Hello,

We run a group of limb-fitting clinics for farmers, fishermen and former soldiers. They are hard on their legs: they kneel in mud, wade in the sea, carry loads and sometimes run. We need an above-knee prosthetic leg with an electronically controlled knee, complete from socket to foot. We expect to fit 1,000 a year, each to one person's limb. Please start with the right leg.

The wearer may weigh 150 kg. On stairs and slopes the knee must be able to resist at least 130 N m of bending anywhere from straight to 60 degrees. It must bend to at least 100 degrees for sitting. If its electronics or supply fail, it must not go slack; it should stiffen and warn the wearer.

Our reference wearer has a long stump. The limb ends only 55 mm above the knee axis, and the axis must stand 505 mm above the floor to match the other leg. The shoe takes a 29 cm foot. Between knee and ankle the leg must stay within 105 mm wide and 140 mm deep, so that trousers fit over it. With its shoe it should weigh no more than 5 kg.

It must run for 120 hours between charges and be sealed to IP68, in salt water too. Sand and water must find their way out again. No cable may show.

Our fitters carry 34 mm shin tubes, and feet with the standard four-sided pyramid, 16.5 mm across its top. Please keep to both. They need at least 6 degrees of alignment each way at the ankle, set with hand keys.

The leg will have to pass ISO 10328 for the wearer's weight before we fit it to anyone.

Kind regards,
Head of prosthetics

The designer's answer:

## What 150 kg does to a knee

The wearer weighs 1,470 N. Three cases size the leg:

- **Braking on stairs:** at least 130 N m against bending, up to 60 degrees.
- **Toe-off:** the ball of the foot lies 150 mm ahead of the knee axis, so 1,470 N × 0.15 m = 220 N m straightens the knee against its stop.
- **Sitting back on a fully bent knee:** with the weight 100 mm behind the axis, about 150 N m.

## Drive the knee, or only brake it?

| Choice | At the brief's limits | Verdict |
|---|---|---|
| Motor that lifts the wearer | A 0.17 m stair takes 250 J. A 3.6 V, 3.4 Ah cell holds 44 kJ: 176 stairs, before losses | Cannot last 120 hours |
| Air damper | 130 N m on a 20.4 mm arm is 6.4 kN. At 10 bar that needs a 90 mm bore | Too wide for the shin |
| Oil damper | A 24 mm bore at 160 bar gives 7.2 kN | Chosen |
| Pyramid joint under the socket | 23 mm from flange to tip, on a head that ends 13 mm above the axis, then a 3 mm receiver roof and 17.5 mm of socket floor, cup and liner: 56.5 mm | Limb ends at 55 mm |
| Threaded joint under the socket | M36 x 1.5, 9 mm long, starting 18 mm above the axis | Chosen |

So nothing drives the knee. The hip swings it, the damper brakes it, and electricity only turns valves.

## A lever that fades toward the seat

The rod pin sits 28 mm from the knee axis, 10 degrees above level behind it. The damper's lower pivot is 173 mm below the axis. The arm is 26.5 mm when straight, 28 mm at 20 degrees, 20.4 mm at 60 and 5.8 mm at 90. At the relief valve's 160 bar that gives 192, 203, 148 and 42 N m. A 22 mm bore would give only 124 N m at 60 degrees and 23 mm barely 136, so the bore is 24 mm.

The lever passes dead centre at 100 degrees. Beyond it the processor opens both valves. The stroke is 35 mm, and the piston stands 1.8 mm from the gland with the knee straight and unloaded, and 2 mm from the cylinder's floor at dead centre.

The cylinder's thinnest wall under pressure is the 2.75 mm web to the riser: 16 MPa × 12 / 2.75 = 70 MPa. Where a port breaks in, that can triple to 210 MPa, still under half of 7075's yield of about 500. The 8 mm rod displaces 1.8 cm³ as it enters. A sprung piston in a 20 mm reservoir makes room by moving 5.6 mm.

## Two valves that stay where they are put

Bending and straightening each have a rotary spool of 6 mm, ground to 0.008 mm of play and turned by a 12 mm gear motor. Pressure on a 3 mm port would push an unbalanced spool sideways with 113 N. At a friction of 0.1 and a radius of 3 mm that is 0.034 N m, above the motor's rated 0.03. A ring and two grooves therefore lead the pressure round to the far side. What remains is mostly seal drag, against 0.12 N m at peak.

Friction in the gearing should hold a setting without current. On a fault the processor parks the flexion valve at high resistance, beeps and vibrates. A 0.22 F capacitor feeds that last move if the cell cuts out.

A dead processor can do none of this, and would leave the valve as it stands, perhaps open. The control board therefore needs a separate watchdog circuit, which isn't in the model yet and which the processor must keep resetting. If the resets stop, the watchdog is to take over the flexion motor's driver, run the spool to its shut stop and sound the beeper. The full 90 degrees at 600 degrees a second take 0.15 s; it is to drive for 0.3 s. If this happens while the knee is bent beyond its dead centre at 100 degrees, the shut valve resists straightening until the relief valve opens: at full bend 7.2 kN × 7.2 mm = 52 N m. Whether the wearer can still rise from a seat or from kneeling has to be tested.

## Carrying 7 kN across the knee

The head is one milled lever, 41.8 mm wide. Its 12 mm axle turns in two full-complement needle bearings in the frame's ears. Shared evenly, each takes half the rod's force, 3.6 kN. The bearing's middle lies 9.2 mm outside the head, so the axle bends at 3,620 × 9.2 / 168 = 198 MPa, modest for hardened bearing steel.

At toe-off the head's nose lands on two polyurethane pads 28 mm ahead of the axis, with 7.9 kN. They stand 1 mm proud of a bridge cast between the ears. At full bend the lever's underside lands on an acetal wedge. It stops the knee at 112.5 degrees, because this low socket would meet the damper before 120.

## Socket, shin and foot

The outer socket follows each limb, so it is sintered without a tool. Six M6 screws draw a metal cup onto pillars that pass through its floor. Their preload runs through metal, and the plastic cannot creep it away.

The frame is a shell with 3.2 mm walls round damper, cell and electronics. Milled from solid, it would start as a block of about 100 × 70 × 285 mm and over 5 kg, nearly all of it chips. A casting brings ears, stop bridge and tube clamp in one piece.

The blade's upright part is 50 × 11 mm. With the ball of the foot 173 mm ahead, it sees 1,470 × 173 / 1,008 = 252 MPa just below its clamp. Such laminates depend on proven lay-ups, so the springs are bought as a tested keel.

## How 1,000 a year are made

| Pieces | Material | Process, and what it asks |
|---|---|---|
| Outer socket | PA12 | Powder printing; smooth bowl, thick floor |
| Inner socket | LDPE | Draped sheet, routed brim |
| Frame | Aluminium A356 | Investment casting; bearing seats reamed in one pass |
| Anchor, foot adapter | Stainless 420 | Investment casting, then hardened |
| Knee head, damper body, motor plate | Aluminium 7075 | Milling; tool access from few sides |
| Threaded connector | Titanium grade 2 | Turning, then drilled |
| Axle | 100Cr6 | Turned, hardened, ground, thin chrome |
| Rod, pins, spools | Stainless 420 | Turned, hardened, ground |
| Piston, reservoir piston | Phosphor bronze, brass | Turning |
| Covers, box, clips | PBT-GF30, PA6, PC-ABS | Injection moulding; even walls, draft |
| Protector, foot shell | TPU | Moulded on cores, peeled off |
| Heel wedge | NBR | Pressed on its side; one constant section |

Bearings, seals, check valves, motors, cell, sensors, foot springs and shoe are bought.

## Wiring that stays below the knee

No cable crosses the knee axis. A magnet in the axle's end faces a sensor in the frame's cap. The electronics box is shut and leak-tested on the bench. Eight pigtails leave it through grommets, each with its own keyway, so no plug enters another's socket. A coil charges the cell without contacts. Water leaves through two 8 mm holes at the frame's floor, and through the tube to the receiver's weep holes.

## Assembly and service

1. Build the damper, fill it under vacuum, shut its screws, then fit the reservoir spring and base.
2. Fit stops, bearings, cell and electronics in the frame.
3. Lower the damper in and pin it. Add head, axle, rod pin and connector.
4. Clamp the tube, plug in the leads, and close the protector.
5. Lock the foot on with four M8 set screws, then screw on the socket and clamp it.

A fitter changes the foot, the tube with its bonded receiver, or the socket with hand keys; for the tube, the protector is opened and one lead unplugged.

## Check against the brief

| Target | Verdict |
|---|---|
| 130 N m to 60 degrees | Met: 148 N m at the worst angle |
| 100 degrees of bend | Met: 112.5 |
| Safe on failure | Missed if the flexion valve's motor or its driver dies: the valve stays as it is, perhaps open, and the leg can only warn. A spring that shuts the spool against the motor's gearing has to be worked out. It will shut the valve whenever the motor is without current, so holding the valve open will take power, which must be added to the 0.1 W behind the 120 hours. The model that follows has none of the changes I still call for here; all of them hold up its release. Missed with a dead processor too, until the watchdog is added. With a dead cell, to be tested: the reserve capacitor is fitted |
| Limb end 55 mm, axis 505 mm, 29 cm foot | Met: the inner socket's floor is at 53.5 mm |
| 105 × 140 mm | Met: about 94 × 128 |
| 5 kg with shoe | To be weighed: estimated at 4.5 kg, over my own budget of 3.95 |
| 120 hours | Missed as the cell ages. To be tested: 12.2 Wh / 0.1 W = 122 hours with a new cell, if the working valves keep to that budget of 0.1 W; an aged one will fall short. It must become a 5 Ah 21700 cell, which at 80% of its capacity still gives 18 Wh × 0.8 / 0.1 W = 144 hours, but takes 19 hours to charge. It is 3 mm thicker and 5 mm longer. In today's frame it would stand less than 1 mm from the electronics box, and from the damper at full bend, and its lower clip would cut into the front wall. A roomier frame front has to be worked out first, together with the protector over it |
| IP68, salt, sand | Sealing: to be tested. Salt: missed, as bare 7075 (head, tube, damper base) and 420 steel (anchor, piston rod, pins, receiver, foot adapter) pit in the sea. The aluminium must be anodised, and titanium or a seaproof steel chosen for the rest. Sand and water: missed in the foot shell, which needs drain holes through its sole |
| No cable showing | Missed from behind: with the trouser leg up, leads and plugs can be seen past the damper. A cover inside each flank of the frame must hide them, and come off when a fitter unplugs the tube's lead; its clearance to the swinging damper has to be worked out |
| 34 mm tube, pyramid, 6 degrees | Met: 7 degrees each way |
| Running | To be tested: the rod side must refill in time |
| 150 kg to ISO 10328 | To be tested as a whole leg. My sums use the bare 1,470 N. Before that test they must be repeated at the standard's higher loads, and with what the wearer carries, a weight the clinics have yet to tell us |

The weak spots are choices of mine:

- Support fades to 42 N m at 90 degrees, just before the seat. How hard a 150 kg wearer lands has to be tested; if too hard, the rod pin must sit higher, and the cylinder must be lengthened for the longer stroke.
- The printed socket and cast frame are heavy for their strength.
- The cast tube clamp takes only 3.5 N m on its screws. A hand key easily gives more, and a cracked lug could let the wearer fall, so the lug and the ring beside it must be thickened until they bear all that the M5 screws can. The seats of the screw heads cut that ring to 3.1 mm, so the screws must move outward as well; that adds some weight, and the protector's cuff, which lies close round them, must widen too.
- A full charge takes at least 3.4 Ah / 0.26 A = 13 hours, and with the larger cell 5 Ah / 0.26 A = 19 hours, longer than a night. If the clinics can't accept that, coil and charger must grow.
- The pads carry about 28 MPa at toe-off and need an endurance test.

design.py (build123d, millimetres) builds the pieces and their assembly, and ends with product, the parts list, where each made piece names the folder of its shop programs. Its other words: bodies: what moves as one, the first standing still; joins: how the copies of a body hold; joints: a tree, each at 0 in the pose drawn; holds_by: the pair that keeps a setting, or hand, or load; lifted: off the floor for this move; stops: copies that meet at the end of a range; loops: pins that close a linkage; followers: pushed along until they touch; springs: their two ends; cables: drawn only; order: each copy with the way it comes from, and how far; show: about six seconds of the product at work; stands: false if it is held, hung or bolted down; mounted: what a wall, door or bench holds; carries: the load of its use; yearly: how many are made in a year; spec: the ratings, loads, sizes and flows of such a product; turn: leaves its place by turning; drives: what moves each axis. Part 1 of 4:

FILE: design.py
"""Right above-knee prosthesis: suction socket, microprocessor-controlled hydraulic knee (threaded top), sensor tube, spring foot, shoe.

Forward is -x and the knee axis lies along y. Nothing drives the knee: a damper brakes it, and two gear motors set the damper's valves.
An outline is a list of corners (u, v) or (u, v, radius); a turned profile is a list of (radius, z); a groove is (z, width, root diameter).
"""
import math
from functools import cache

from build123d import *


# ---- Skeleton. Knee, socket and shin are measured from the knee axis, the foot from the floor.
KNEE_Z = 505
TOE_OUT = 5
FLEXION_BARE = 135
STOP_WEDGE = 22.5
FLEXION = FLEXION_BARE - STOP_WEDGE
LEVER, LEVER_RISE = 28, 10
PIN_X, PIN_Z = LEVER * math.cos(math.radians(LEVER_RISE)), LEVER * math.sin(math.radians(LEVER_RISE))
PIVOT_Z = -173  # the damper's lower pivot
DAMPER_L = math.hypot(PIN_X, PIN_Z - PIVOT_Z)
DAMPER_LEAN = math.degrees(math.atan2(PIN_X, PIN_Z - PIVOT_Z))
ALIGNMENT = 7  # each way, at the foot's pyramid
X, Y, Z = Vector(1, 0, 0), Vector(0, 1, 0), Vector(0, 0, 1)
SIDES = (-1, 1)
PITCH = {2.5: 0.45, 3: 0.5, 4: 0.7, 5: 0.8, 6: 1, 8: 1.25}


def barrel(d, z0, z1, edge=0.3):
    """The profile of a plain round with both ends chamfered."""
    return [(d / 2 - edge, z0), (d / 2, z0 + abs(edge)), (d / 2, z1 - abs(edge)), (d / 2 - edge, z1)]


# ---- Socket. Rows: z, half depth, half width, x of the centre, and the room that is left for a strut on each side of the window
SOCKET_ROWS = [(27, 21, 21, 0, 0), (33, 33, 33, 0, 0), (42, 47, 47, -1, 0), (53, 59, 59, -3, 0), (62, 64, 64, -3, 0), (74, 66, 66, -2, 0),
               (165, 67.5, 67.5, 3, 0), (250, 74, 73, 11, 0), (335, 82, 80, 21, 0)]
INNER_ROWS = [(51.5, 42.5, 42.5, 0, 0), (57.5, 52, 52, -2.5, 8), (65, 56.5, 56.5, -3, 11), (76, 59, 59, -2.5, 10),
              (95, 60.6, 60.6, -1.2, 6), (130, 62.4, 62.4, 0.8, 0), (165, 64.2, 64.2, 3, 0), (250, 70.8, 69.8, 11, 0), (335, 78.8, 76.8, 21, 0), (365, 81.5, 79, 24.5, 0)]
STRUTS, STRUT_SPREAD = [(172, 1), (305, 0.55)], 42  # turn, share of that thickness
STUD_Z, STUD_D, STUD_L, STUD_HEAD_D, STUD_HEAD_T, STUD_WELD = 200, 12, 3.3, 18, 1.5, 0.15
STUD_OUTSIDE = [*barrel(STUD_D, STUD_WELD, STUD_L, 0.5)[:2], (STUD_D / 2, STUD_L), (STUD_HEAD_D / 2, STUD_L), (STUD_HEAD_D / 2, STUD_L + 0.6), (STUD_HEAD_D / 2 - 1.5, STUD_L + STUD_HEAD_T)]
INNER_END, INNER_WALL, INNER_CORNER, NEST_GAP, SOCKET_LEAN = INNER_ROWS[0][0], 2, 4.5, 0.2, 3.5
BRIM = [(-150, 268), (-50, 278, 60), (20, 322, 60), (150, 333), (150, 400), (-150, 400)]  # y, z: low at the groin
BRIM_SOFT, FLARE, FLARE_FROM, FLARE_L = 18, 0.6, -14, 35  # the soft inner socket stands above the outer and bells out
SOFT_BRIM = [(y, z + BRIM_SOFT, *radius) for y, z, *radius in BRIM]
WINDOW_W, WINDOW_H, WINDOW_Z, WINDOW_TURN = 75, 41, 66, 238
WINDOW_FROM = 41  # the socket's floor stays whole within this radius
VALVE_R, VALVE_Z, VALVE_TURN, VALVE_DIP = 58, 59, 218, 30
VALVE_D, VALVE_H, VALVE_THREAD, BUTTON_D = 27, 9, 18, 13
SEAT_D, SEAT_H, SEAT_SUNK, SEAT_NECK, SEAT_NECK_L = 32, 8.7, 5.5, 22, INNER_WALL

# ---- Protector. Rows: z, then x and half width of the front corner, the foot of the step, the crease, the bulge, the rear crease and the rear corner
CALF_ROWS = [(-36, -57, 20, -52, 27, -51, 31, -15, 41, 13, 38, 38, 25),
             (-57, -57.5, 20, -49.5, 27.5, -48.5, 32.5, -15, 41.5, 14, 39, 44, 25),
             (-93, -56.5, 19, -38, 32, -37, 38.5, -8, 44.8, 17, 37.5, 54, 25),
             (-131, -53.5, 18, -26, 36, -25, 43, 0, 46.5, 21, 37.5, 63, 23)]
BACK_TOP_X, BACK_SLOPE = CALF_ROWS[-1][11], 24 / 106  # the back is one plane from the calf down to the cuff
SHIN_ROWS = [CALF_ROWS[-1],
             (-159, -49.3, 15.5, -28.8, 30.5, -28, 36, -2, 44, 25, 34.5, BACK_TOP_X - 28 * BACK_SLOPE, 21),
             (-187, -43.5, 13, -31, 24, -30.5, 28.5, -2, 40, 25, 32, BACK_TOP_X - 56 * BACK_SLOPE, 19),
             (-237, -32.5, 9.5, -26, 16, -25.7, 19, -1, 30, 21, 22.5, 39, 14)]
CUFF_ROWS = [SHIN_ROWS[-1],
             (-242, -31.5, 9, -25.5, 15.5, -25.2, 18.3, -1, 29.5, 21, 22, 41, 14),
             (-265, -27.5, 8, -23.3, 13, -23, 15.5, 0, 27, 19, 21, 37.5, 13),
             (-272, -26, 8, -22.3, 12.5, -21.8, 15, 0, 26, 17, 20, 31, 12),
             (-278, -22, 7, -19.5, 11.5, -18.8, 13, 0, 22.5, 14, 17.5, 23, 9)]
KNEE_ROWS = [(-75, -55, 24, -52.5, 29, -48.5, 34.5, -14, 44, 16, 41, 40, 28),
             (-30, -55, 25, -53, 30, -50, 35, -14, 42.3, 16, 39.3, 40, 28),
             (7, -55, 25, -53.5, 31, -51, 36, -14, 42.3, 16, 39.8, 40, 28),
             (18.6, -49, 22, -46.5, 29, -42, 35, -14, 37, 16, 36.5, 40, 28)]
KNEE_ROOM_ROWS = [(-30, -55.2, 19.5, -50, 27, -46, 32, -14, 39.5, 16, 36.5, 37, 25),
                  (7, -55.8, 20.5, -50, 27.5, -45, 33, -14, 39.7, 16, 37.2, 37, 25),
                  (16, -55.8, 20, -48, 27.5, -41, 33.7, -14, 35.2, 16, 34.6, 37, 25)]
PROTECTOR_WALL, TOP_SLOPE = 2.5, 0.1
KNEECAP = [(-64, -2, 8), (-63, -60, 6), (-59, -71), (-45, -71), (-30, 10), (-35, 19.5, 2), (-57, 19.5, 3)]
KNEECAP_RIDGES = [([(-61.5, -1, 4), (-60, -60, 3), (-56, -65), (-40, -60), (-8, 8), (-8, 18.6), (-54, 17.3, 2)], 26),
                  ([(-57.5, 0, 4), (-56, -57, 3), (-52, -61), (-40, -56), (-16, 8), (-16, 17.5), (-50, 15.3, 2)], 30.5)]
KNEECAP_HALF, KNEECAP_BEVEL = 22, 2
SEAM = [(-80, -66), (-48, -57), (-30, -55), (5, -46), (60, -42), (60, -90), (-80, -90)]
CHEEK_PANEL = [(-27, 3), (-5, 5.5, 3), (4, -1, 3), (-4, -17, 10), (-5, -45), (-30, -51), (-45, -53), (-39, -16, 20)]
PANEL_RISE, SEAM_W, SEAM_DEPTH = 1.3, 2.5, 1.1
KNEE_GAP = [(3, 30), (6, 18), (14, 9, 6), (17, 0, 6), (8, -16, 20), (4.5, -30, 20), (4.5, -47), (20, -77), (63, -130), (90, -130), (90, 30)]
TOP_GAP = [(-33, -24, 5), (30, -24), (30, 24), (-33, 24, 5)]
CUFF_HOLE, SPLIT_W = 40, 1.5
RIB_Z, RIB_T = (-85, -108, -151, -196, -230), 2
CLOSURE_Z, CLOSURE_L, CLOSURE_W, CLOSURE_T = (-142, -216), 28, 12, 2.5
PEG_D, PEG_BARB, PEG_Y = 4, 5.2, 8.5

# ---- Frame. Rows: z, front, its half width, side from, half width, side to, rear, its half width, corner radius
FRAME_ROWS = [(20, -55, 20, -40, 34, 25, 50, 18, 10),
              (-95, -52, 17, -33, 34, 24, 49, 18, 10),
              (-161, -42.5, 13.8, -20.5, 32, 21.5, 42, 17.7, 12.5),
              (-186, -37.5, 12, -16, 32, 20, 38, 17, 14),
              (-217, -24.5, 10, -10, 24.5, 10, 24.5, 10, 17),
              (-240, -22, 9, -9, 22, 9, 22, 9, 17)]
FRAME_HALF, FRAME_END, FRAME_CROWN, FRAME_WALL = FRAME_ROWS[0][4], FRAME_ROWS[-1][0], 0.4, 3.2
FRAME_GAP = [(-70, 6.8), (15.5, 17.5, 15), (15.5, -7, 14), (3, -28, 20), (2, -62, 20), (30, -133, 12), (70, -137), (70, 40), (-70, 40)]
FRAME_RIDGE, RIDGE_H = [(-45, 7.5, 4), (-52, -1), (-50, -3), (-45.5, 1, 1), (0, -73), (3, -70)], 0.5
FRAME_STEP = [(-44, 0), (-46.5, 1.2), (-69, 0)]  # z, and how far the front steps forward there
# Each ear is a boss 12 thick, with a web to the stop bridge and a tail that runs out along the rear edge
CHEEK = [(-34, 30), (-34, -7), (-7, -7, 4.2), (-7, -20, 20), (-18, -74), (30, -74), (30, 30)]
CHEEK_FACE = [(23, 30), (23, -17, 20), (26, -40, 60), (FRAME_HALF - FRAME_WALL + 0.2, -73), (40, -73), (40, 30)]  # y, z
DRAIN_D, DRAIN_Z, GUTTER_W = 8, -214, 12  # both sides drain at the frame's floor, and the protector's ribs stop short of its back

# ---- Foot, size 29. Rows: x, half width, bottom, top, height of the widest line
FOOTBED = [(130, 32), (20, 32, 300), (-150, 18, 200), (-240, 37)]
SHELL_ROWS = [(-208, 8, 28, 43, 36), (-204, 20, 22, 47, 36), (-194, 31, 14, 51, 35), (-175, 40, 8, 55, 33), (-140, 46, 2, 62, 32), (-100, 44, 2, 80, 34),
              (-60, 40, 5, 106, 40), (-25, 38, 8, 138, 48), (10, 37, 12, 178, 55), (45, 35, 14, 170, 55), (68, 29, 18, 126, 55), (80, 19, 26, 88, 54), (85, 7, 42, 66, 54)]
SHELL_TOP, SHELL_WALL, SHELL_RIB_X = 124, 2.5, (-165, -110, -50, 35)
BLADE_X, BLADE_T, BLADE_W, BLADE_TOP, BLADE_TOP_W, BLADE_TAPER_Z = 18, 11, 50, 201.5, 36, 150
BLADE_BEND, BLADE_KNEE_Z, BLADE_TOE_T, TOE_X = 66, 70, 5, -186
SOLE_T, HEEL_X = 6, 60
HEEL_LIP, LIP_W, LIP_T, TOE_POCKET, TOE_RIB_Y, SHELL_GRIP = 10, 30, 3, 14, (-6, 8), 0.25
TOE_CLEFTS, CLEFT_W, CLEFT_DEPTH, CLEFT_Z = [(-160, -12), (-166, 2), (-164, 14), (-159, 25)], 3, 1.2, 33  # x, y of each cleft's root
WEDGE_X, WEDGE_W, WEDGE_TOP = (-22, 18), 40, 84
SOCK_TOP, SOCK_CUFF, SOCK_T, SOCK_KNIT = 141, 12, 2.5, 0.6
SOLE_LIFT = SHELL_WALL + SOCK_KNIT

# ---- Shoe
UPPER_ROWS = [(-219, 8, 26, 48, 39), (-215, 21, 18, 54, 39), (-204, 35, 10, 59, 38), (-182, 46, 2, 63, 36), (-146, 52, -4, 70, 34), (-101, 50, -4, 93, 36),
              (-75, 48, -2, 114, 38), (-46, 46, 0, 135, 42), (-20, 44, 2, 172, 48), (10, 43, 5, 205, 52), (45, 42, 6, 205, 52), (74, 37, 10, 172, 52),
              (86, 30, 16, 116, 50), (94, 20, 24, 82, 48), (99, 8, 34, 60, 46)]
UPPER_WALL = 3
SOLE_ROWS = [(-222, 9, 27, 50, 38), (-218, 23, 23, 56, 36), (-206, 38, 16, 62, 32), (-183, 49, 7, 68, 25), (-146, 55, 1, 72, 20), (-115, 55, 0, 76, 18), (-55, 51, 0, 88, 20),
             (0, 49, 0, 100, 20), (55, 48, 0, 86, 22), (88, 40, 4, 68, 26), (104, 26, 10, 54, 28), (111, 9, 20, 38, 29)]
SOLE_LINE = [(-240, 45), (-190, 35, 80), (-125, 28, 80), (-90, 40, 30), (-35, 44, 30), (0, 58, 20), (130, 55), (130, 120), (-240, 120)]
COLLAR = [(-60, 175), (-31, 152, 4), (-17, 130, 20), (5, 113, 18), (46, 126, 20), (60, 150, 8), (110, 146), (110, 230), (-60, 230)]
CAGE = [(-104, 4), (-62, 4), (-48, 9), (-2, 32), (38, 19), (55, 38), (52, 45), (-3, 49), (-22, 38), (-49, 14), (-86, 30), (-106, 17)]
OUTSOLE = [(-44, -5), (-44, 6), (-19, 7), (15, 15), (41, 8), (80, 10), (100, 24), (125, 26), (125, -5)]
BUMPER, SOLE_RUBBER = [(-240, 42), (-209, 38), (-187, 29), (-164, 11), (-158, -5), (-240, -5)], 0.6
LACE_X, LACE_HALF, LACE_D = (-140, -122, -104, -86, -68, -50), 15, 5
KNOT_X, KNOT_D, BOW_LIFT = -53, 11, 4
BOW = [((-73, 5), (-98, 17)), ((-70, 22), (-96, 21)), ((-66, 29), (-86, 44))]  # x, y of the middle and the end: a loop's two halves, and the tail
EYELETS, EYELET_D = [(-35, 113), (-23, 108), (-36, 104), (-89, 87), (-92, 79)], 3
OVERLAYS, OVERLAY_T = [[(-142, 110), (-138, 67), (-108, 63), (-81, 56), (-67, 56), (-55, 93), (-18, 93), (-15, 112), (-39, 125), (-55, 150)],
                       [(44, 58), (60, 91), (67, 114), (110, 110), (110, 58)],
                       [(-70, 44), (-54, 86), (-12, 81), (38, 64), (5, 63), (-25, 50)],
                       [(-172, 75), (-176, 57), (-160, 37), (-190, 38), (-230, 46), (-230, 75)]], 0.8  # eyestay, heel counter, quarter and toe cap
PULL_TABS = [(-34, 148, 42, 57), (76, 141, 52, 93)]  # x, z, length, lean
TAB_W, TAB_LOOP, TAB_T = 16, 13, 2

# ---- Socket anchor and threaded connector: M36 x 1.5, 9 long, 18 above the axis
TOP_THREAD, TOP_PITCH, ANCHOR_Z, TOP_THREAD_L = 36, 1.5, 18, 9
ANCHOR_D, LUG_X, LUG_W, LUG_SCREW_X, LUG_SCREW_Z, ANCHOR_SLIT = 42, 29.5, 16, 24, 23.5, 2
ANCHOR_TOP, PRONG_TOP, PRONG_W, PRONG_R, PRONG_TURNS = 36, 42, 27, 47, (60, 180, 300)  # the prongs reach out under the socket's wall
PRONG_RING_R, PRONG_ROOT_R = 27, 5
ANCHOR_FACE = [(43, PRONG_TOP, 6), (30, ANCHOR_TOP, 10)]
ANCHOR_OUTSIDE = [(ANCHOR_D / 2, ANCHOR_Z), (ANCHOR_D / 2, 26.8, 4), (32, 31, 30), (PRONG_R + 0.5, PRONG_TOP - 1.2), (PRONG_R + 0.5, PRONG_TOP), *ANCHOR_FACE]
CUP_PLATE_D, CUP_PLATE_T, CUP_BOWL_D, SOCKET_SCREW_R, SOCKET_SCREW_SPREAD, PILLAR_D = 77, 5, 84, 27, 16, 10
POCKET_GAP, POCKET_RUN_OUT = 0.2, 54
CUP_PLATE_TOP = INNER_END - NEST_GAP
SOCKET_FLOOR = CUP_PLATE_TOP - CUP_PLATE_T
CUP_PLATE_OUTSIDE = [(35, 0, 10), (CUP_PLATE_D / 2, CUP_PLATE_T / 2), (CUP_PLATE_D / 2, CUP_PLATE_T)]
HEAD_TOP, HEAD_W, HEAD_HEEL, NOSE_Z, FORK_X, FORK_W = 13, 41.8, 16, 4, 17.5, 12.2
CONNECTOR_TOP, CONNECTOR_SEAT, PILOT_D, PILOT_L = ANCHOR_Z + TOP_THREAD_L, 21, 10, 2
CONNECTOR_OUTSIDE = [(4.6, HEAD_TOP - 1.8), (4.98, HEAD_TOP - 1.4), (4.98, HEAD_TOP), (18.7, HEAD_TOP), (19, HEAD_TOP + 0.3), (19, 15),
                     (TOP_THREAD / 2, 15), (TOP_THREAD / 2, CONNECTOR_TOP - 1), (TOP_THREAD / 2 - 1, CONNECTOR_TOP)]
CONNECTOR_RELIEF = (15, 3, 33.8)
CONNECTOR_SCREWS = [(x, y) for x in (-9.5, 9.5) for y in (-6, 6)]

# ---- Knee head, axle and its bearings
HEAD = [(-33, HEAD_TOP, 5), (35, HEAD_TOP, 4), (39, 8, 4), (35.5, -HEAD_HEEL, 1.5), (19, -HEAD_HEEL, 3), (12, -13, 8), (-7.5, -13, 13), (-17.5, NOSE_Z, 10), (-33, NOSE_Z, 1)]
HEEL_STEP_Z, HEEL_STEP = -12, 1.5  # the lever's heel is set in from its cheeks
AXLE_D, AXLE_L, AXLE_FLAT, AXLE_FLAT_L, MAGNET_D, MAGNET_H = 12, 69, 5.4, 5.1, 4, 2
CUP_D, CUP_L = 8, 3.5  # brass keeps the axle's steel from shorting the magnet
CUP_OUTSIDE = barrel(CUP_D - 0.06, -CUP_L, 0)
AXLE_OUTSIDE = barrel(AXLE_D - 0.03, -AXLE_L / 2, AXLE_L / 2, 0.5)
WASHER_D, WASHER_T, AXLE_SEAL_L, BEARING_D, BEARING_L, BEARING_GRIP = 22, 1, 3, 16, 10, 0.03  # an R6 seat, as drawn cups need in light metal
NEEDLES = 27  # a full complement, with no cage: the knee swings slowly under a high load
END_PLAY = 0.3  # of the head between its thrust washers; the four widths scatter by 0.17
EAR_Y = (HEAD_W + END_PLAY) / 2 + WASHER_T
EAR_PAD_D, BOSS_D, BOSS_Y = 24, 21, EAR_Y + AXLE_SEAL_L + BEARING_L
CAP_D, CAP_OFF, CAP_H, CAP_WALL, CAP_DISH, DISH_DEPTH, CAP_PIP = 34, (-2.8, -2.8), 4, 1.2, 12, 0.3, 4.5
LEAD_HOLE, LEAD_HOLE_D = (-11.3, -11.3), 6.5  # passes the angle sensor's plug; a hole of this size in the coil holder passes the coil's
CAP_PEGS, CAP_PEG_D, CAP_PEG_L = [(-14, 3), (3, -14)], 2.5, 2.5
HALL_D, HALL_T, HALL_SEAT = 12, 1.5, 2.5

# ---- Stops. Both bear on a bridge that is cast between the frame's ears
BRIDGE_TOP, BRIDGE_REAR, BRIDGE_LOW = NOSE_Z - 1, -21, -17
PAD_L, PAD_W, PAD_T, PAD_R, PAD_X, PAD_Y, PAD_ROOM = 8, 18, 3, 2.5, -28, 11, 0.4
PAD_PLAN = [(i * PAD_L / 2, j * PAD_W / 2, PAD_R) for i, j in ((-1, -1), (1, -1), (1, 1), (-1, 1))]
STOP_W, STOP_FROM, STOP_TO, STOP_SCREW_U, STOP_SCREW_Y, STOP_SEAT = 42, 18, 34, 27, 15, 5
STOP_CORNERS, STOP_CHANNEL_TO, STOP_CHANNEL_FLOOR = [(30.5, STOP_W / 2, 5), (STOP_TO, 12, 12)], 31, 4

# ---- Damper pins
PIN_D, PIN_CONE, PIN_THREAD_L, BUSH_D, EYE_W = 10, 8.6, 11.5, 12, 12
PIN_SINK, PIVOT_D, PIVOT_CONE, PIVOT_SINK, PIVOT_BUSH_D = 13.5, 14, 12, 18, 16
PIVOT_HALF, PIVOT_PAD_D, PIVOT_BOSS_Y, PIVOT_INSERT_D, PIVOT_FLANGE = 33, 28, 26.5, 18, 1.5  # the inserts seat on two pads that are milled to this width
PIVOT_FACE, PIVOT_TIP = PIVOT_HALF + PIVOT_FLANGE, EYE_W / 2 + 0.1
ROD_PIN_L, PIVOT_PIN_L = HEAD_W - PIN_SINK + PIN_CONE, 2 * PIVOT_FACE - PIVOT_SINK + PIVOT_CONE  # the screws' heads seat on the pins
PIVOT_INSERT_OUTSIDE = [*barrel(PIVOT_INSERT_D - 0.08, PIVOT_TIP, PIVOT_HALF, 0.6)[:2], (PIVOT_INSERT_D / 2 - 0.04, PIVOT_HALF), (11, PIVOT_HALF), (11, PIVOT_FACE - 0.5), (10.5, PIVOT_FACE)]
PIVOT_INSERT_INSIDE = [(PIVOT_D / 2, PIVOT_TIP), (PIVOT_D / 2, PIVOT_FACE - (PIVOT_SINK - PIVOT_D) / 2), (PIVOT_SINK / 2, PIVOT_FACE)]
ROD_PIN_OUTSIDE, PIVOT_PIN_OUTSIDE = (barrel(d - 0.03, -length / 2, length / 2, 0.5) for d, length in ((PIN_D, ROD_PIN_L), (PIVOT_D, PIVOT_PIN_L)))

# ---- Damper, measured from its lower pivot, z along the rod and x to the rear
BODY_TOP, BODY_UNDER, BODY_END, BODY_REAR, BODY_HALF, STUB_D = 123.5, 32, 14, 32, 17, 27
BODY_PLAN = [(-15.5, -BODY_HALF, 15), (BODY_REAR, -BODY_HALF, 5), (BODY_REAR, BODY_HALF, 5), (-15.5, BODY_HALF, 15)]
NECK_R, NECK_ANGLE, SLOPE_X, SLOPE_ANGLE = 14.8, 28, 15.4, 19
BORE, BORE_FLOOR, GLAND_THREAD, FINE_PITCH, MOUTH_THREAD_L, MOUTH_L = 24, 57.5, 26, 1, 8, 9.5
THROAT_D, THROAT_END = 24.5, 103.6  # the riser's port opens into this step, clear of the piston's ring on its way in
SEAL_LEAD_IN = 0.2
RESERVOIR_D, RESERVOIR_TOP, BASE_THREAD = 20, 41, 22
SPOOL_X, SPOOL_Y, SPOOL_D, SPOOL_TOP, PORT_Z, RETURN_Z, PORT_D = 23, 8, 6, 62, 58.5, 45, 3
RISER_X, RISER_D, RISER_TOP, FILL_Z, BLEED_Z = 17, 4.5, 102, 67, 88
RISER_PORT_D = 4  # wide, so that the reservoir keeps the rod side full at running pace
CHECK_D, CHECK_L, CHECK_Z, PLUG_D, PLUG_L, RISER_PLUG_D = 5.5, 7, 47, 4, 4, 6
INLET_D, INLET_AT, RELIEF_AT, DROP_X, DROP_D = 8, (-1.5, 4.5), (-2.5, -5.5), 7.5, 4  # in the floor between cylinder and reservoir
RELIEF_BAR = 160
EXPANDED = 0.02  # plugs and check valves swell by this as their pins are driven
ROD_D, ROD_FROM, EYE_R, EYE_SHANK, EYE_NECK = 8, 107.5, 8.5, 16, 11
ROD_TO = DAMPER_L - EYE_SHANK
ROD_L, PISTON_STUD, EYE_STUD = round(ROD_TO - ROD_FROM, 2), 11, 9
ROD_OUTSIDE = [(2.4, -PISTON_STUD), (3, 0.6 - PISTON_STUD), (3, 0), (3.85, 0), (ROD_D / 2 - 0.015, 0.2), (ROD_D / 2 - 0.015, ROD_L - 0.8), (3.7, ROD_L), (3, ROD_L),
               (3, ROD_L + EYE_STUD - 0.6), (2.4, ROD_L + EYE_STUD)]
ROD_RELIEFS = [(-2, 2, 4.7), (ROD_L, 2, 4.7)]
GLAND_D, GLAND_TOP, GLAND_END, GLAND_FLATS, GLAND_FLAT_H = 28, 127.5, 109.3, 22, 2
GUIDE_D, GUIDE_L, ROD_SEAL_D, ROD_SEAL_Z, WIPER_D, WIPER_H = 15, 8, 14, 122.3, 12, 3
GLAND_OUTSIDE = [(11.8, GLAND_END), (THROAT_D / 2 - 0.03, GLAND_END + 0.5), (THROAT_D / 2 - 0.03, 116.5), (GLAND_THREAD / 2, 117.2), (GLAND_THREAD / 2, BODY_TOP),
                 (GLAND_D / 2, BODY_TOP), (GLAND_D / 2, GLAND_TOP - 0.6), (GLAND_D / 2 - 0.6, GLAND_TOP)]
GLAND_INSIDE = [(GUIDE_D / 2 + 0.3, GLAND_END), (GUIDE_D / 2, GLAND_END + 0.4), (GUIDE_D / 2, GLAND_END + GUIDE_L), (ROD_SEAL_D / 2, GLAND_END + GUIDE_L), (ROD_SEAL_D / 2, ROD_SEAL_Z),
                (4.1, ROD_SEAL_Z), (4.1, GLAND_TOP - WIPER_H), (WIPER_D / 2, GLAND_TOP - WIPER_H), (WIPER_D / 2, GLAND_TOP)]
BACKUP_W = 1  # a PTFE ring on the O-ring's dry side keeps it out of the gap at 160 bar
GLAND_GROOVE, GLAND_RELIEF = (110.2, 2 + BACKUP_W, 22), (BODY_TOP - 2, 2, 24.6)
PISTON_END, NUT_SEAT, SPRING_FLOOR, SPRING_POCKET = 94.5, 100.5, 50, 16.5  # straight, the piston stands 1.8 under the gland
SPRING_SEAT, SPRING_GROOVE_W = 103.5, 2  # the spring seats in a groove round the nut, so its coils keep the gap of EN 13906 at full bend
PISTON_OUTSIDE = [(11.6, PISTON_END), (11.9, PISTON_END + 0.5), (11.9, 103.5), (10, 103.5), (10, ROD_FROM - 0.4), (9.6, ROD_FROM)]
PISTON_INSIDE = [(SPRING_POCKET / 2, PISTON_END), (SPRING_POCKET / 2, SPRING_SEAT),
                 *[(SPRING_POCKET / 2 - SPRING_GROOVE_W, z) for z in (SPRING_SEAT, NUT_SEAT)], (3, NUT_SEAT), (3, ROD_FROM)]
PISTON_GROOVE, BAND_GROOVE, GLIDE_T, GLIDE_W = (99.7, 2.2, 19.5), (95.7, 2.7, 21), 1, 2
FLOAT_END, FLOAT_SEAT, FLOAT_TOP, POCKET_D = 29.5, 37, 38.5, 15  # travel: 5.6 for the rod, 2.7 for oil at 80 C; upward 1.4 at -10 C and 1.1 in reserve
FLOAT_OUTSIDE = barrel(RESERVOIR_D - 0.08, FLOAT_END, FLOAT_TOP, 0.5)
FLOAT_INSIDE = [(POCKET_D / 2, FLOAT_END), (POCKET_D / 2, FLOAT_SEAT), (0, FLOAT_SEAT), (0, FLOAT_TOP)]
FLOAT_GROOVE = (34, 2, 17.5)
BASE_TOP, BASE_SEAT, BASE_NECK = 21, 13, 11
BASE_OUTSIDE = [(8, -11.5), (12, -7.5), (12, 11), (13, 11), (STUB_D / 2, 11.5), (STUB_D / 2, BODY_END), (BASE_THREAD / 2, BODY_END), (BASE_THREAD / 2, BASE_TOP - 0.6), (BASE_THREAD / 2 - 0.6, BASE_TOP)]
BASE_INSIDE = [(0, BASE_OUTSIDE[0][1]), (0, BASE_SEAT), (POCKET_D / 2, BASE_SEAT), (POCKET_D / 2, BASE_TOP)]
BASE_RELIEF = (BODY_END, 2, 20.6)
SPOOL_PLAY, SPOOL_END, VALVE_RANGE = 0.008, BODY_UNDER + 0.1, 90  # each spool is ground to its bore
TANG_W, TANG_L, TANG_TOP, TANG_ROOM = 3, 4.3, 34, 0.2  # the tang meets the ends of its pocket at open and at shut
SPOOL_OUTSIDE = [((SPOOL_D - SPOOL_PLAY) / 2, SPOOL_END), *barrel(SPOOL_D - SPOOL_PLAY, SPOOL_END, SPOOL_TOP)[2:]]
BALANCE_GROOVE, BALANCE_W, BALANCE_TOP = (52, 2, 4.5), 1.5, PORT_Z + 0.2
# The port shuts at 58 degrees; a sawn notch behind it then tapers from 0.25 mm2 to nothing at 86: under 100 N m, 4 degrees a second of the knee for each degree.
NOTCH_W, NOTCH_DEPTH, NOTCH_TURN = 0.4, 0.7, 164
SPOOL_GROOVE, SPOOL_WAIST, SPOOL_SLOT, SPOOL_SLOT_TOP = (40, 1.5, 4.35), (RETURN_Z - 1.5, 3, 4.8), (-1.53, 1.03), 35.8
# With the knee straight, 15 N of the assist spring and 13 N of the reservoir's 2.5 bar push the rod out, against some 15 N of the seals.
# The assist spring works at every stride, between 460 and 870 MPa, and reaches 950 at full bend.
ASSIST_SPRING = dict(wire=1.1, outer=16, active_coils=10, free_length=86, fitted_length=SPRING_SEAT - SPRING_FLOOR)
RESERVOIR_SPRING = dict(wire=1.8, outer=14.5, active_coils=4.75, free_length=31.3, fitted_length=FLOAT_SEAT - BASE_SEAT)
PLATE_T, SPIGOT_L, SPACER_SEAT, MOTOR_SCREW_SEAT = 6.5, 5, 5.1, 4.5
MOTOR_Z = BODY_UNDER - PLATE_T
PLATE_PLAN = [(x, y, 5) for x, y in ((14, -BODY_HALF), (BODY_REAR, -BODY_HALF), (BODY_REAR, BODY_HALF), (14, BODY_HALF))]
DOWELS, DOWEL_D, DOWEL_L = [(27, -12), (27, 12)], 2, 8
DOWEL_SLOT_L, DOWEL_SLOT_W = 2.4, 2.02  # the second dowel only clocks the plate, so their distance may stray
MOTOR_W, MOTOR_T, MOTOR_GEARS, MOTOR_CAN, MOTOR_L, MOTOR_SCREWS, MOTOR_BOSS = 12, 10, 9, 15, 32, 9, 4
SHAFT_D, SHAFT_FLAT, SHAFT_L = 3, 1, 10
INSIDE_R, ROOT_R = 1, 0.75  # in the motor cover and the electronics box: between walls, and at the feet of bosses
GASKET_T, GASKET_GAP, SPACER_L, COVER_WALL, SEAL_WASHER_T = 1.5, 1, 40, 1.5, 0.5
COVER_TOP, COVER_END = MOTOR_Z + SPIGOT_L - 0.2, MOTOR_Z + SPACER_SEAT - SPACER_L - COVER_WALL
SPIGOT_PLAY, COVER_CORD, COVER_GROOVE_Z, COVER_GROOVE_W, COVER_GLAND = 0.1, 1.5, 1.2, 2, 1.15  # the cover's bore squeezes the cord by 23 %
COOLER_W, COOLER_L, COOLER_T, COOLER_R, COOLER_Z, COOLER_SCREW, COOLER_SEAT = 27, 34, 3, 6, 93, -8.5, 1.2
FIN_W, FIN_DEPTH, FIN_PITCH = 1.5, 1.8, 2.5
FIN_SLOTS = [(k * FIN_PITCH, -2.5 if abs(k) < 2 else -7, 12.5) for k in range(-4, 5)]  # x, from, to
SIDE_COVER = [(13, 36, 2), (26, 36, 2), (26, 70, 8), (21, 83, 3), (13, 83, 3)]
SIDE_COVER_H, SIDE_COVER_WALL, PROBE_X, PROBE_Z, GAUGE_Z = 4.5, 1.2, 19, 66, 23
SIDE_COVER_DIP = [(67, SIDE_COVER_H), (68, SIDE_COVER_H - 0.4), (76, SIDE_COVER_H - 0.4), (77, SIDE_COVER_H)]
FLUTES, FLUTE_W, FLUTE_DEPTH = [((10, z), (31, z - 14)) for z in (97, 89, 81)], 4, 1  # cooling grooves in the right side

# ---- Electronics
BOX_Z, BOX_W, BOX_L, BOX_H, BOX_BEVEL, BEVEL_R, BOX_WALL = -57, 36, 64, 17.8, 5, 3, 1.5
BOX_SCREW_Y, BOX_R, LID_Z, LID_RIM = (-17, 17), 6, BOX_H + GASKET_GAP, 4
BOARD_W, BOARD_L, BOARD_T, BOARD_R, BOARD_HOLE, BOARD_Z = 31, 58, 1, 3, 2.5, 7.5
BOARD_SCREWS = [(x, y) for x in (-11.5, 11.5) for y in (-10.5, 24)]
SOCKETS = {"flexion": (-9.6, -17.5), "force": (0, -17.5), "extension": (9.6, -17.5), "oil": (-11, -24.5),
           "battery": (-4.2, -24.5), "tube": (3.6, -24.5), "coil": (11, -24.5), "angle": (-11.3, 15)}
GROMMET_HOLE, GROMMET_D, GROMMET_LIP, GROMMET_SQUEEZE, LEAD_D = 4, 5.6, 0.8, 0.4, 2.5
LEADS = {-1: ("battery", "oil", "flexion", "angle"), 1: ("tube", "coil", "extension", "force")}
CORES = {"battery": 3, "oil": 2, "flexion": 6, "angle": 3, "tube": 4, "coil": 2, "extension": 6, "force": 3}
GROMMET_X, GROMMET_FROM, GROMMET_PITCH = 11.5, -4, 6
GROMMETS = {name: (side * GROMMET_X, GROMMET_FROM + k * GROMMET_PITCH) for side, names in LEADS.items() for k, name in enumerate(names)}
COUPLER_D, COUPLER_L, COUPLER_NOSE, NOSE_L = 6, 13, 4, 6
# Each lead has its own coding, a keyway at its own angle from the nose's flat, so that no plug enters another's socket.
CODINGS, KEY_FROM, KEY_STEP, KEY_W, KEY_DEPTH = dict(zip(CORES, "ABCDEFGH")), 75, 30, 0.8, 0.6
RACK_X, RACK_Z, RACK_PITCH, RACK_W, RACK_BASE, RACK_H, RACK_MOUTH = -7.5, -84, 7.5, 6, 1.2, 6.6, 5.2
RACK_SLOTS = [(k - 1.5) * RACK_PITCH for k in range(4)]
TIE_W, TIE_T, TIE_HEAD = 3.6, 1.2, (4.5, 6.4, 6.2)
CELL_Z, CELL_D, CELL_L, CLIP_BASE, CLIP_W, CLIP_WALL, CLIP_MOUTH = -129, 19, 68, 2, 10, 1.6, 17.6
COIL_Z, COIL_D, COIL_H, HOLDER_D, HOLDER_H, HOLDER_SPIGOT = -173, 27, 7, 32, 13, 14
HOLDER_OUTSIDE = [(6.5, -3.5), (HOLDER_SPIGOT / 2 - 0.05, -3), (HOLDER_SPIGOT / 2 - 0.05, 0), (HOLDER_D / 2, 0), (HOLDER_D / 2, HOLDER_H - 0.8), (HOLDER_D / 2 - 0.8, HOLDER_H)]
HOLDER_FLOOR, COIL_PITCH = 2, 1
VIBRATOR_D, VIBRATOR_H, GLUE_GAP = 10, 3, 0.06
RESERVE, RESERVE_Y = (12, 20, 3.2), 8  # the flat capacitor under the lid

# ---- Standard pyramid receiver
TUBE_D, TUBE_BORE, TUBE_TOP, TUBE_END = 34, 29, -222, -268
CLAMP_D, CLAMP_END, CLAMP_LUG_X, CLAMP_LUG_W, CLAMP_SLIT, CLAMP_CUT_Z, CLAMP_CUT_X = 43, TUBE_END, 29, 24, 3, -232, 16
CLAMP_TOP, CLAMP_WAY = FRAME_ROWS[-2][0], 28
CLAMP_SCREW_X, CLAMP_SCREW_Z, CLAMP_SPOT, CLAMP_SPOT_D = 23, (-250, -262), 3.5, 9.5
DOME_Z, DOME_R, DOME_D, RECEIVER_Z, RECEIVER_D = 189, 25, 39, 208, 40
RECEIVER_SEAT, RECEIVER_TOP, RECEIVER_BORE = KNEE_Z + TUBE_END, 272, 24
WAIST, WAIST_R = (229, 6, 30), 1.5  # the whole load passes this gauged section, below tube and clamp
RECEIVER_OUTSIDE = [(18, RECEIVER_Z), (RECEIVER_D / 2, RECEIVER_Z + 4), (RECEIVER_D / 2, 224.5), (18.5, 226.5), (16.8, WAIST[0]), (16.8, RECEIVER_SEAT),
                    (TUBE_BORE / 2 - 0.04, RECEIVER_SEAT), (TUBE_BORE / 2 - 0.04, RECEIVER_TOP - 0.6), (TUBE_BORE / 2 - 0.6, RECEIVER_TOP)]
SEAT_ANGLE = 37  # the receiver's cone touches the dome here
RECEIVER_MOUTH = (DOME_R - (RECEIVER_Z - DOME_Z) * math.cos(math.radians(SEAT_ANGLE))) / math.sin(math.radians(SEAT_ANGLE))
RECEIVER_INSIDE = [(RECEIVER_MOUTH, RECEIVER_Z), (14.4, RECEIVER_Z + (RECEIVER_MOUTH - 14.4) * math.tan(math.radians(SEAT_ANGLE))), (14, 214), (14, 225.5),
                   *[(RECEIVER_BORE / 2, z) for z in (227.5, RECEIVER_TOP)]]
PYRAMID_W, PYRAMID_TOP, PYRAMID_ANGLE, PYRAMID_CORNER, GRIP_Z, SET_SCREW_L = 16.5, 225, 15, 2.5, 221, 16
PYRAMID_WAIST_Z, PYRAMID_ROOT_R = 217, 4
TUBE_SENSOR_Z, TUBE_SENSOR_L, TUBE_SENSOR_BORE = WAIST[0] - KNEE_Z, 12, 8
LOOP_R, LOOP_PITCH, LOOP_TURNS = 8.5, 12, 2  # the sensor's lead lies coiled in the receiver, with 85 to spare
WEEP_D, WEEP_Z, WEEP_TURNS = 3, 212, (45, 135)  # drain the room round the pyramid

# ---- Foot adapter. Rows of its rib: z, front, half width, corner radius, blend into the plate
ADAPTER_ROWS = [(153, 4, 6, 2, 4), (158, 1.5, 6.5, 2, 4), (183, -4, 7.5, 2.5, 4), (194, -10.5, 11, 8.5, 2.5), (202, -16, 15, 14, 0.5)]
ADAPTER_SCOOP = [(-0.2, 165), (-4, 193, 7), (-20, 199), (-20, 165)]  # the rib's flat front runs out in an arch
ADAPTER_FLANGE, ADAPTER_W, ADAPTER_T, ADAPTER_END = 202, 38, 5, 152
BOLT_Z = (165, 190)  # two M8, 25 apart
BACKING_W, BACKING_L, BACKING_T = 28, 46, 4


# ================================================================ sketch and feature helpers

def ring(points, plane=Plane.XY):
    """The closed wire through corners (u, v) or (u, v, radius)."""
    spots, runs = [Vector(p[0], p[1]) for p in points], []
    for k, (p, here) in enumerate(zip(points, spots)):
        if len(p) < 3:
            runs.append([here])
            continue
        a, b = (spots[k - 1] - here).normalized(), (spots[(k + 1) % len(spots)] - here).normalized()
        half = math.acos(a.dot(b)) / 2
        runs.append([here + a * (p[2] / math.tan(half)), here + (a + b).normalized() * (p[2] / math.sin(half) - p[2]), here + b * (p[2] / math.tan(half))])
    edges = []
    for run, after in zip(runs, runs[1:] + runs[:1]):
        if len(run) == 3:
            edges.append(Edge.make_three_point_arc(*run))
        if (after[0] - run[-1]).length > 1e-6:
            edges.append(Edge.make_line(run[-1], after[0]))
    return plane * Wire(edges)


def outline(points, plane=Plane.XY):
    return Face(ring(points, plane))


def grown(points, by):
    """The same corners, moved outward by a distance."""
    spots = [Vector(p[0], p[1]) for p in points]
    turn = math.copysign(1, sum(a.cross(b).Z for a, b in zip(spots, spots[1:] + spots[:1])))
    out = []
    for k, (p, here) in enumerate(zip(points, spots)):
        a, b = (here - spots[k - 1]).normalized(), (spots[(k + 1) % len(spots)] - here).normalized()
        moved = here + (a + b).cross(Z) * (turn * by / (1 + a.dot(b)))
        out.append((moved.X, moved.Y, *(max(r + by * math.copysign(1, a.cross(b).Z * turn), 0.3) for r in p[2:])))
    return out


def oblong(length, width, radius, x=0):
    return [(x + i * length / 2, j * width / 2, radius) for i, j in ((-1, -1), (1, -1), (1, 1), (-1, 1))]


def level(z):
    return Plane.XY.offset(z)


def flank(y):
    """The upright plane at y, with u along x and v along z."""
    return Plane.XZ.offset(-y)


def across(points, width):
    """A side outline drawn out along y, evenly to both sides."""
    return Solid.extrude(outline(points, flank(-width / 2)), Y * width)


def stacked(points, steps, plane=level):
    """A solid through copies of an outline: steps of (place, growth), for draft and bevels."""
    return Solid.make_loft([ring(grown(points, by), plane(at)) for at, by in steps], ruled=True)


def lathe_section(outside, inside=None):
    """Half the section of a turned piece; both profiles run upward."""
    inside = inside or [(0, outside[0][1]), (0, outside[-1][1])]
    return outline(list(dict.fromkeys([*outside, *inside[::-1]])), Plane.XZ)


def groove_section(z, width, root):
    return outline([(root / 2, z), (root / 2 + 6, z), (root / 2 + 6, z + width), (root / 2, z + width)], Plane.XZ)


def drilled(at, along, d, depth, **more):
    """A hole to the end of its full diameter; more: ream=True, countersink=diameter."""
    return dict(at=Vector(at), along=Vector(along).normalized(), d=d, depth=depth, **more)


def tapped(at, along, size, thread, depth=None, **more):
    return drilled(at, along, round((size - PITCH[size]) * 20 + 0.01) / 20, depth or thread + 2 * PITCH[size], tap=size, tap_depth=thread, **more)


def drill(holes):
    """Cuts holes, with their drill points, threads and countersinks, from the part that is being built."""
    for h in holes:
        r, mouth = h["d"] / 2, h.get("tap", h["d"]) / 2
        sink = h.get("countersink", 0) / 2
        wall = [(sink, -0.5), (sink, 0), (mouth, sink - mouth)] if sink else [(mouth, 0)]
        if "tap" in h:
            wall += [(mouth, h["tap_depth"]), (r, h["tap_depth"])]
        wall += [(r, h["depth"]), (0, h["depth"] + r / math.tan(math.radians(59)))]
        add(Plane(h["at"], z_dir=h["along"]) * Solid.revolve(lathe_section(wall), 360, Axis.Z), mode=Mode.SUBTRACT)


def post(d, z0, z1, x=0, y=0, draft=0):
    """A round from z0 to z1, which narrows toward z1 by its draft."""
    plane, h = Plane((x, y, z0), z_dir=(0, 0, z1 - z0)), abs(z1 - z0)
    return Solid.make_cone(d / 2, d / 2 - h * math.tan(math.radians(draft)), h, plane) if draft else Solid.make_cylinder(d / 2, h, plane)


def eased(rows, count):
    """Rows at even steps, on curves that pass through the given ones and never overshoot them."""
    steps = [math.hypot(b[0] - a[0], 2 * max(abs(v - u) for u, v in zip(a[1:3], b[1:3]))) for a, b in zip(rows, rows[1:])]
    rates = [[(v - u) / h for u, v in zip(a, b)] for a, b, h in zip(rows, rows[1:], steps)]
    slopes = [rates[0], *([2 * p * q / (p + q) if p * q > 0 else 0 for p, q in zip(a, b)] for a, b in zip(rates, rates[1:])), rates[-1]]
    out = []
    for i in range(count):
        s, k = i * sum(steps) / (count - 1), 0
        while k < len(steps) - 1 and s > steps[k]:
            s, k = s - steps[k], k + 1
        t, h = s / steps[k], steps[k]
        out.append([(1 + 2 * t) * (1 - t) ** 2 * a + t * (1 - t) ** 2 * h * p + t * t * (3 - 2 * t) * b + t * t * (t - 1) * h * q
                    for a, b, p, q in zip(rows[k], rows[k + 1], slopes[k], slopes[k + 1])])
    return out


def slope_at(rows, k, column):
    a, b = rows[max(k - 1, 0)], rows[min(k + 1, len(rows) - 1)]
    return (b[column] - a[column]) / (b[0] - a[0])


def read_off(rows, at, column):
    """A column's value between two rows."""
    a, b = next((a, b) for a, b in zip(rows, rows[1:]) if min(a[0], b[0]) <= at <= max(a[0], b[0]))
    return a[column] + (b[column] - a[column]) * (at - a[0]) / (b[0] - a[0])


def facing(at, way, x_dir=None):
    """The place of a piece whose z points that way."""
    return Plane(at, x_dir=x_dir, z_dir=way).location


# ================================================================ socket

def flare(y, z):
    """How far the brim bells out: it eases into its slope."""
    rise = max(z - read_off(BRIM[:4], y, 1) - FLARE_FROM, 0)
    return FLARE * rise ** 3 / (rise ** 2 + FLARE_L ** 2)


def strut_share(turn):
    return sum(share * math.cos(math.pi / 2 * (turn - at) / STRUT_SPREAD) ** 2 for at, share in STRUTS if abs(turn - at) < STRUT_SPREAD)


def limb_body(rows, wall=0, flared=True):
    """The form of the limb, or the room that a wall leaves inside it."""
    rows, wires = eased(rows, 54 if flared else 36), []
    for k, (z, depth, width, shift, strut) in enumerate(rows):
        spots, up = [], wall * math.sin(math.atan(slope_at(rows, k, 1))) if k else wall
        for turn in range(90, 450, 15):
            share, way = strut_share(turn), outward(turn)
            lean = math.atan(slope_at(rows, k, 1) + way.X * slope_at(rows, k, 3) - share * slope_at(rows, k, 4))
            out = flared * flare(width * way.Y, z - wall / 6) - share * strut - (wall - up * math.sin(lean)) / math.cos(lean)
            spots.append(Vector(shift + (depth + out) * way.X, (width + out) * way.Y, z + up))
        wires.append(Wire([Edge.make_spline(spots, periodic=True, parameters=list(range(25)))]))
    return Solid.make_loft(wires[::-1])


def outward(turn, dip=0):
    return X.rotate(Axis.Y, dip).rotate(Axis.Z, turn)

VALVE_AT = facing(outward(VALVE_TURN) * VALVE_R + Z * VALVE_Z, outward(VALVE_TURN, VALVE_DIP), outward(VALVE_TURN + 90))
SOCKET_SCREWS = [outward(turn + side * SOCKET_SCREW_SPREAD) * SOCKET_SCREW_R for turn in PRONG_TURNS for side in SIDES]


def stud_places():
    """Front and back of the inner socket; z points out of its wall."""
    rows = eased(INNER_ROWS, 54)
    wall = lambda side, z: Vector(read_off(rows, z, 3) + side * read_off(rows, z, 1), 0, z)
    return [facing(wall(side, STUD_Z), Y.cross(wall(side, STUD_Z + 5) - wall(side, STUD_Z - 5)) * side) for side in SIDES]


def anchor_plan(gap=0, reach=PRONG_R):
    """The anchor's ring and its three prongs."""
    with BuildSketch() as plan:
        Circle(PRONG_RING_R + gap)
        for turn in PRONG_TURNS:
            SlotCenterPoint(outward(turn) * 15, outward(turn) * (reach - PRONG_W / 2), PRONG_W + 2 * gap)
        fillet(plan.vertices().filter_by(lambda v: abs(math.hypot(v.X, v.Y) - PRONG_RING_R - gap) < 0.01 and abs(v.Y) > 1), PRONG_ROOT_R - gap)
    return plan.sketch.face()


def under_anchor_face(gap=0, reach=PRONG_R):
    dish = Solid.revolve(lathe_section([*bore(2 * reach + 2, 0, PRONG_TOP), *ANCHOR_FACE]), 360, Axis.Z)
    return Solid.extrude(anchor_plan(gap, reach), Z * 2 * PRONG_TOP) & dish


def make_outer_socket():
    # Its inside is one smooth bowl, and the anchor's pockets run out: no corner lies across the load.
    pocket = under_anchor_face(POCKET_GAP, POCKET_RUN_OUT)
    with BuildPart() as socket:
        add(limb_body(SOCKET_ROWS, flared=False))
        extrude(outline(BRIM, Plane.YZ), 170, both=True, mode=Mode.SUBTRACT)
        add(limb_body(INNER_ROWS, -NEST_GAP), mode=Mode.SUBTRACT)
        revolve(Pos(0, 0, SOCKET_FLOOR) * lathe_section([CUP_PLATE_OUTSIDE[0], *bore(CUP_BOWL_D, CUP_PLATE_T, CUP_PLATE_T + 1)]), Axis.Z, mode=Mode.SUBTRACT)
        add(pocket, mode=Mode.SUBTRACT)
        extrude(outline(oblong(POCKET_RUN_OUT, LUG_W + 3, 2, POCKET_RUN_OUT / 2), level(ANCHOR_TOP)), 20, dir=-Z, mode=Mode.SUBTRACT)
        with Locations(*SOCKET_SCREWS):
            add(post(PILLAR_D + 2 * POCKET_GAP, ANCHOR_TOP, INNER_END), mode=Mode.SUBTRACT)
        add([place * post(STUD_D + 2 * POCKET_GAP, -2, 8) for place in stud_places()], mode=Mode.SUBTRACT)
        window = Plane(Z * WINDOW_Z, x_dir=outward(WINDOW_TURN + 90), z_dir=outward(WINDOW_TURN))
        oval = Face(Wire([Edge.make_ellipse(WINDOW_W / 2, WINDOW_H / 2, window)]))
        add(Solid.extrude(oval, window.z_dir * 85) - post(2 * WINDOW_FROM, 0, 100), mode=Mode.SUBTRACT)
        add(VALVE_AT * post(SEAT_D + 1.5, -14, 20), mode=Mode.SUBTRACT)
    return socket.part


def limb_model():
    """What the inner socket is draped over: the limb, with a flat for the valve's seat."""
    return limb_body(INNER_ROWS, INNER_WALL) + VALVE_AT * post(SEAT_D - 2 * INNER_WALL, 0, -16) - VALVE_AT * post(3 * SEAT_D, -SEAT_SUNK - INNER_WALL, 10)


def make_inner_socket():
    # soft, airtight sheet; the brim's edge is buffed round
    with BuildPart() as socket:
        add(limb_body(INNER_ROWS))
        fillet(socket.faces().sort_by(Axis.Z)[0].edges(), INNER_CORNER)
        add(VALVE_AT * Solid.revolve(lathe_section([(SEAT_D / 2, -14), (SEAT_D / 2, 0.2 - SEAT_SUNK, INNER_WALL + 1.2)]), 360, Axis.Z))
        add(limb_model(), mode=Mode.SUBTRACT)
        extrude(outline(SOFT_BRIM, Plane.YZ), 170, both=True, mode=Mode.SUBTRACT)
        add(VALVE_AT * post(3 * SEAT_D, -SEAT_SUNK, 10), mode=Mode.SUBTRACT)
        add(VALVE_AT * post(SEAT_NECK + 0.2, -9, 10), mode=Mode.SUBTRACT)
    return socket.part


def make_socket_stud():
    # spin-welded to the inner socket's outside through the outer's wall, so that nothing pierces the airtight sheet
    return turned(STUD_OUTSIDE)


def distal_cup_holes():
    return [drilled(at + Z * CUP_PLATE_T, -Z, 6.4, CUP_PLATE_T + 1, countersink=13.5) for at in SOCKET_SCREWS]


def make_distal_cup():
    # six M6 at 6 N m draw it onto the anchor's pillars, metal on metal, over the outer socket's floor, which is bedded in epoxy on the anchor
    return turned(CUP_PLATE_OUTSIDE, holes=distal_cup_holes())


# ================================================================ frame

def frame_corners(row, inside=False):
    z, front, front_half, side_from, half, side_to, rear, rear_half, radius = row
    left = [(front, -front_half, radius), (side_from, -half, radius), (side_to, -half, radius), (rear, -rear_half, radius)]
    right = [(x, -y, r) for x, y, r in left[::-1]]
    return grown(left + right, -FRAME_WALL) if inside else [(front - FRAME_CROWN, 0), *left, (rear + FRAME_CROWN, 0), *right]


@cache
def frame_body(inside=False):
    step = [[z, read_off(FRAME_ROWS, z, 1) - out, *(read_off(FRAME_ROWS, z, column) for column in range(2, 9))] for z, out in FRAME_STEP]
    rows = [(row[0], row) for row in (FRAME_ROWS[0], *step, *FRAME_ROWS[1:])]
    if inside:
        rows = [(60, FRAME_ROWS[0]), *((row[0], row) for row in FRAME_ROWS[:-1])]
    skin = lambda by: Solid.make_loft([ring(grown(frame_corners(row, inside), by), level(z)) for z, row in rows], ruled=True)
    return skin(0) if inside else skin(0) + (skin(RIDGE_H) & across(FRAME_RIDGE, 100))


def frame_gap():
    return stacked(FRAME_GAP, [(-40, 0.7), (0, 0), (40, 0.7)], flank)


def front_wall(z, inside=True):
    """x of the frame's front wall on the centre line."""
    return read_off(FRAME_ROWS, z, 1) + (FRAME_WALL if inside else -FRAME_CROWN)


def on_front_wall(z):
    """A place on the inside of the front wall: z points into the frame and y up."""
    return facing((front_wall(z), 0, z), (1, 0, front_wall(z - 0.5) - front_wall(z + 0.5)), Y)


def on_rear_wall(z):
    rear = lambda at: read_off(FRAME_ROWS, at, 6) + FRAME_CROWN
    return facing((rear(z), 0, z), (1, 0, rear(z - 0.5) - rear(z + 0.5)), Y)


def box_screw_places():
    """Where the heads of the electronics box's screws lie, on the outside of the front wall."""
    box = Plane(on_front_wall(BOX_Z))
    spots = [box.from_local_coords((0, y)) for y in BOX_SCREW_Y]
    return [facing(p - box.z_dir * (front_wall(p.Z) - front_wall(p.Z, False)), -box.z_dir) for p in spots]


def frame_holes():
    coil, cell = Plane(on_rear_wall(COIL_Z)), Plane(on_front_wall(CELL_Z))
    return [drilled((0, BOSS_Y, 0), -Y, BEARING_D - 2, 3, countersink=BEARING_D + 0.6),
            drilled((0, -BOSS_Y, 0), Y, BEARING_D - BEARING_GRIP, 2 * BOSS_Y + 2, ream=True, countersink=BEARING_D + 0.6),
            drilled((0, -PIVOT_HALF, PIVOT_Z), Y, PIVOT_INSERT_D, 2 * PIVOT_HALF + 2, ream=True),
            *(drilled((x, side * FRAME_HALF, z), Y * -side, CAP_PEG_D, CAP_PEG_L + 0.5) for x, z in CAP_PEGS for side in SIDES),
            drilled((LEAD_HOLE[0], -FRAME_HALF, LEAD_HOLE[1]), Y, LEAD_HOLE_D, 5),
            drilled(coil.origin, -coil.z_dir, HOLDER_SPIGOT, 6),
            *(drilled(cell.from_local_coords((side * (CELL_D + TIE_T) / 2, 0, -4)), cell.z_dir, TIE_W + 1.4, 6) for side in SIDES),
            *(drilled((0, side * (read_off(FRAME_ROWS, DRAIN_Z, 4) + 1), DRAIN_Z), Y * -side, DRAIN_D, 14) for side in SIDES),
            *(tapped(STOP_PLANE.from_local_coords((STOP_SCREW_U, side * STOP_SCREW_Y)), -STOP_PLANE.z_dir, 3, 8) for side in SIDES),
            *(drilled(at.position, -Plane(at).z_dir, 3.4, 6, countersink=6.8) for at in box_screw_places()), *clamp_holes()]


def cross_post(d, y0, y1, z=0, draft=0):
    """A round along y."""
    return Pos(0, 0, z) * Rot(-90, 0, 0) * post(d, y0, y1, draft=draft)


def frame_outside(stock=0):
    """The shell's outer form, with its bosses, and the tube clamp at its foot."""
    bosses = [cross_post(BOSS_D, -BOSS_Y, BOSS_Y), cross_post(PIVOT_PAD_D, -PIVOT_HALF - stock, PIVOT_HALF + stock, PIVOT_Z)]
    return frame_body() - frame_gap() + bosses + Solid.extrude(level(CLAMP_END) * clamp_plan(), Z * (FRAME_END - CLAMP_END))


def frame_room(stock=0):
    """The shell's inside, less the stop bridge, the cheeks and the bosses."""
    room = frame_body(inside=True) - across(BRIDGE, 100)
    for side in SIDES:
        cheek = Solid.extrude(outline([(side * y, *rest) for y, *rest in CHEEK_FACE], Plane.YZ.offset(-60)), X * 120) & across(CHEEK, 100)
        room -= [cheek - frame_gap(), cross_post(EAR_PAD_D, side * FRAME_HALF, side * (EAR_Y - stock)),
                 cross_post(PIVOT_PAD_D - 2, side * PIVOT_BOSS_Y, side * PIVOT_HALF, PIVOT_Z, draft=-45)]
    return room


def pad_pocket(side):
    return Pos(PAD_X, side * PAD_Y, NOSE_Z - PAD_T) * outline(grown(PAD_PLAN, PAD_ROOM))


def make_frame():
    outside, room = frame_outside(), frame_room()
    with BuildPart() as frame:
        add(outside)
        add(room, mode=Mode.SUBTRACT)
        for side in SIDES:
            extrude(pad_pocket(side), PAD_T, dir=Z, mode=Mode.SUBTRACT)
        revolve(lathe_section([(TUBE_D / 2 + 0.5, CLAMP_END), *bore(TUBE_D, CLAMP_END + 0.5, TUBE_TOP), *bore(CLAMP_WAY, TUBE_TOP, CLAMP_TOP)]), Axis.Z, mode=Mode.SUBTRACT)
        with BuildSketch(Plane.YZ.offset(CLAMP_CUT_X)):
            SlotCenterPoint((0, CLAMP_END), (0, CLAMP_CUT_Z), CLAMP_SLIT)
        extrude(amount=20, mode=Mode.SUBTRACT)
        with BuildSketch(flank(CLAMP_SPOT - CLAMP_LUG_W / 2)):
            with Locations(*((CLAMP_SCREW_X, z) for z in CLAMP_SCREW_Z)):
                Circle(CLAMP_SPOT_D / 2)
        extrude(amount=15, mode=Mode.SUBTRACT)
        drill(frame_holes())
    return frame.part
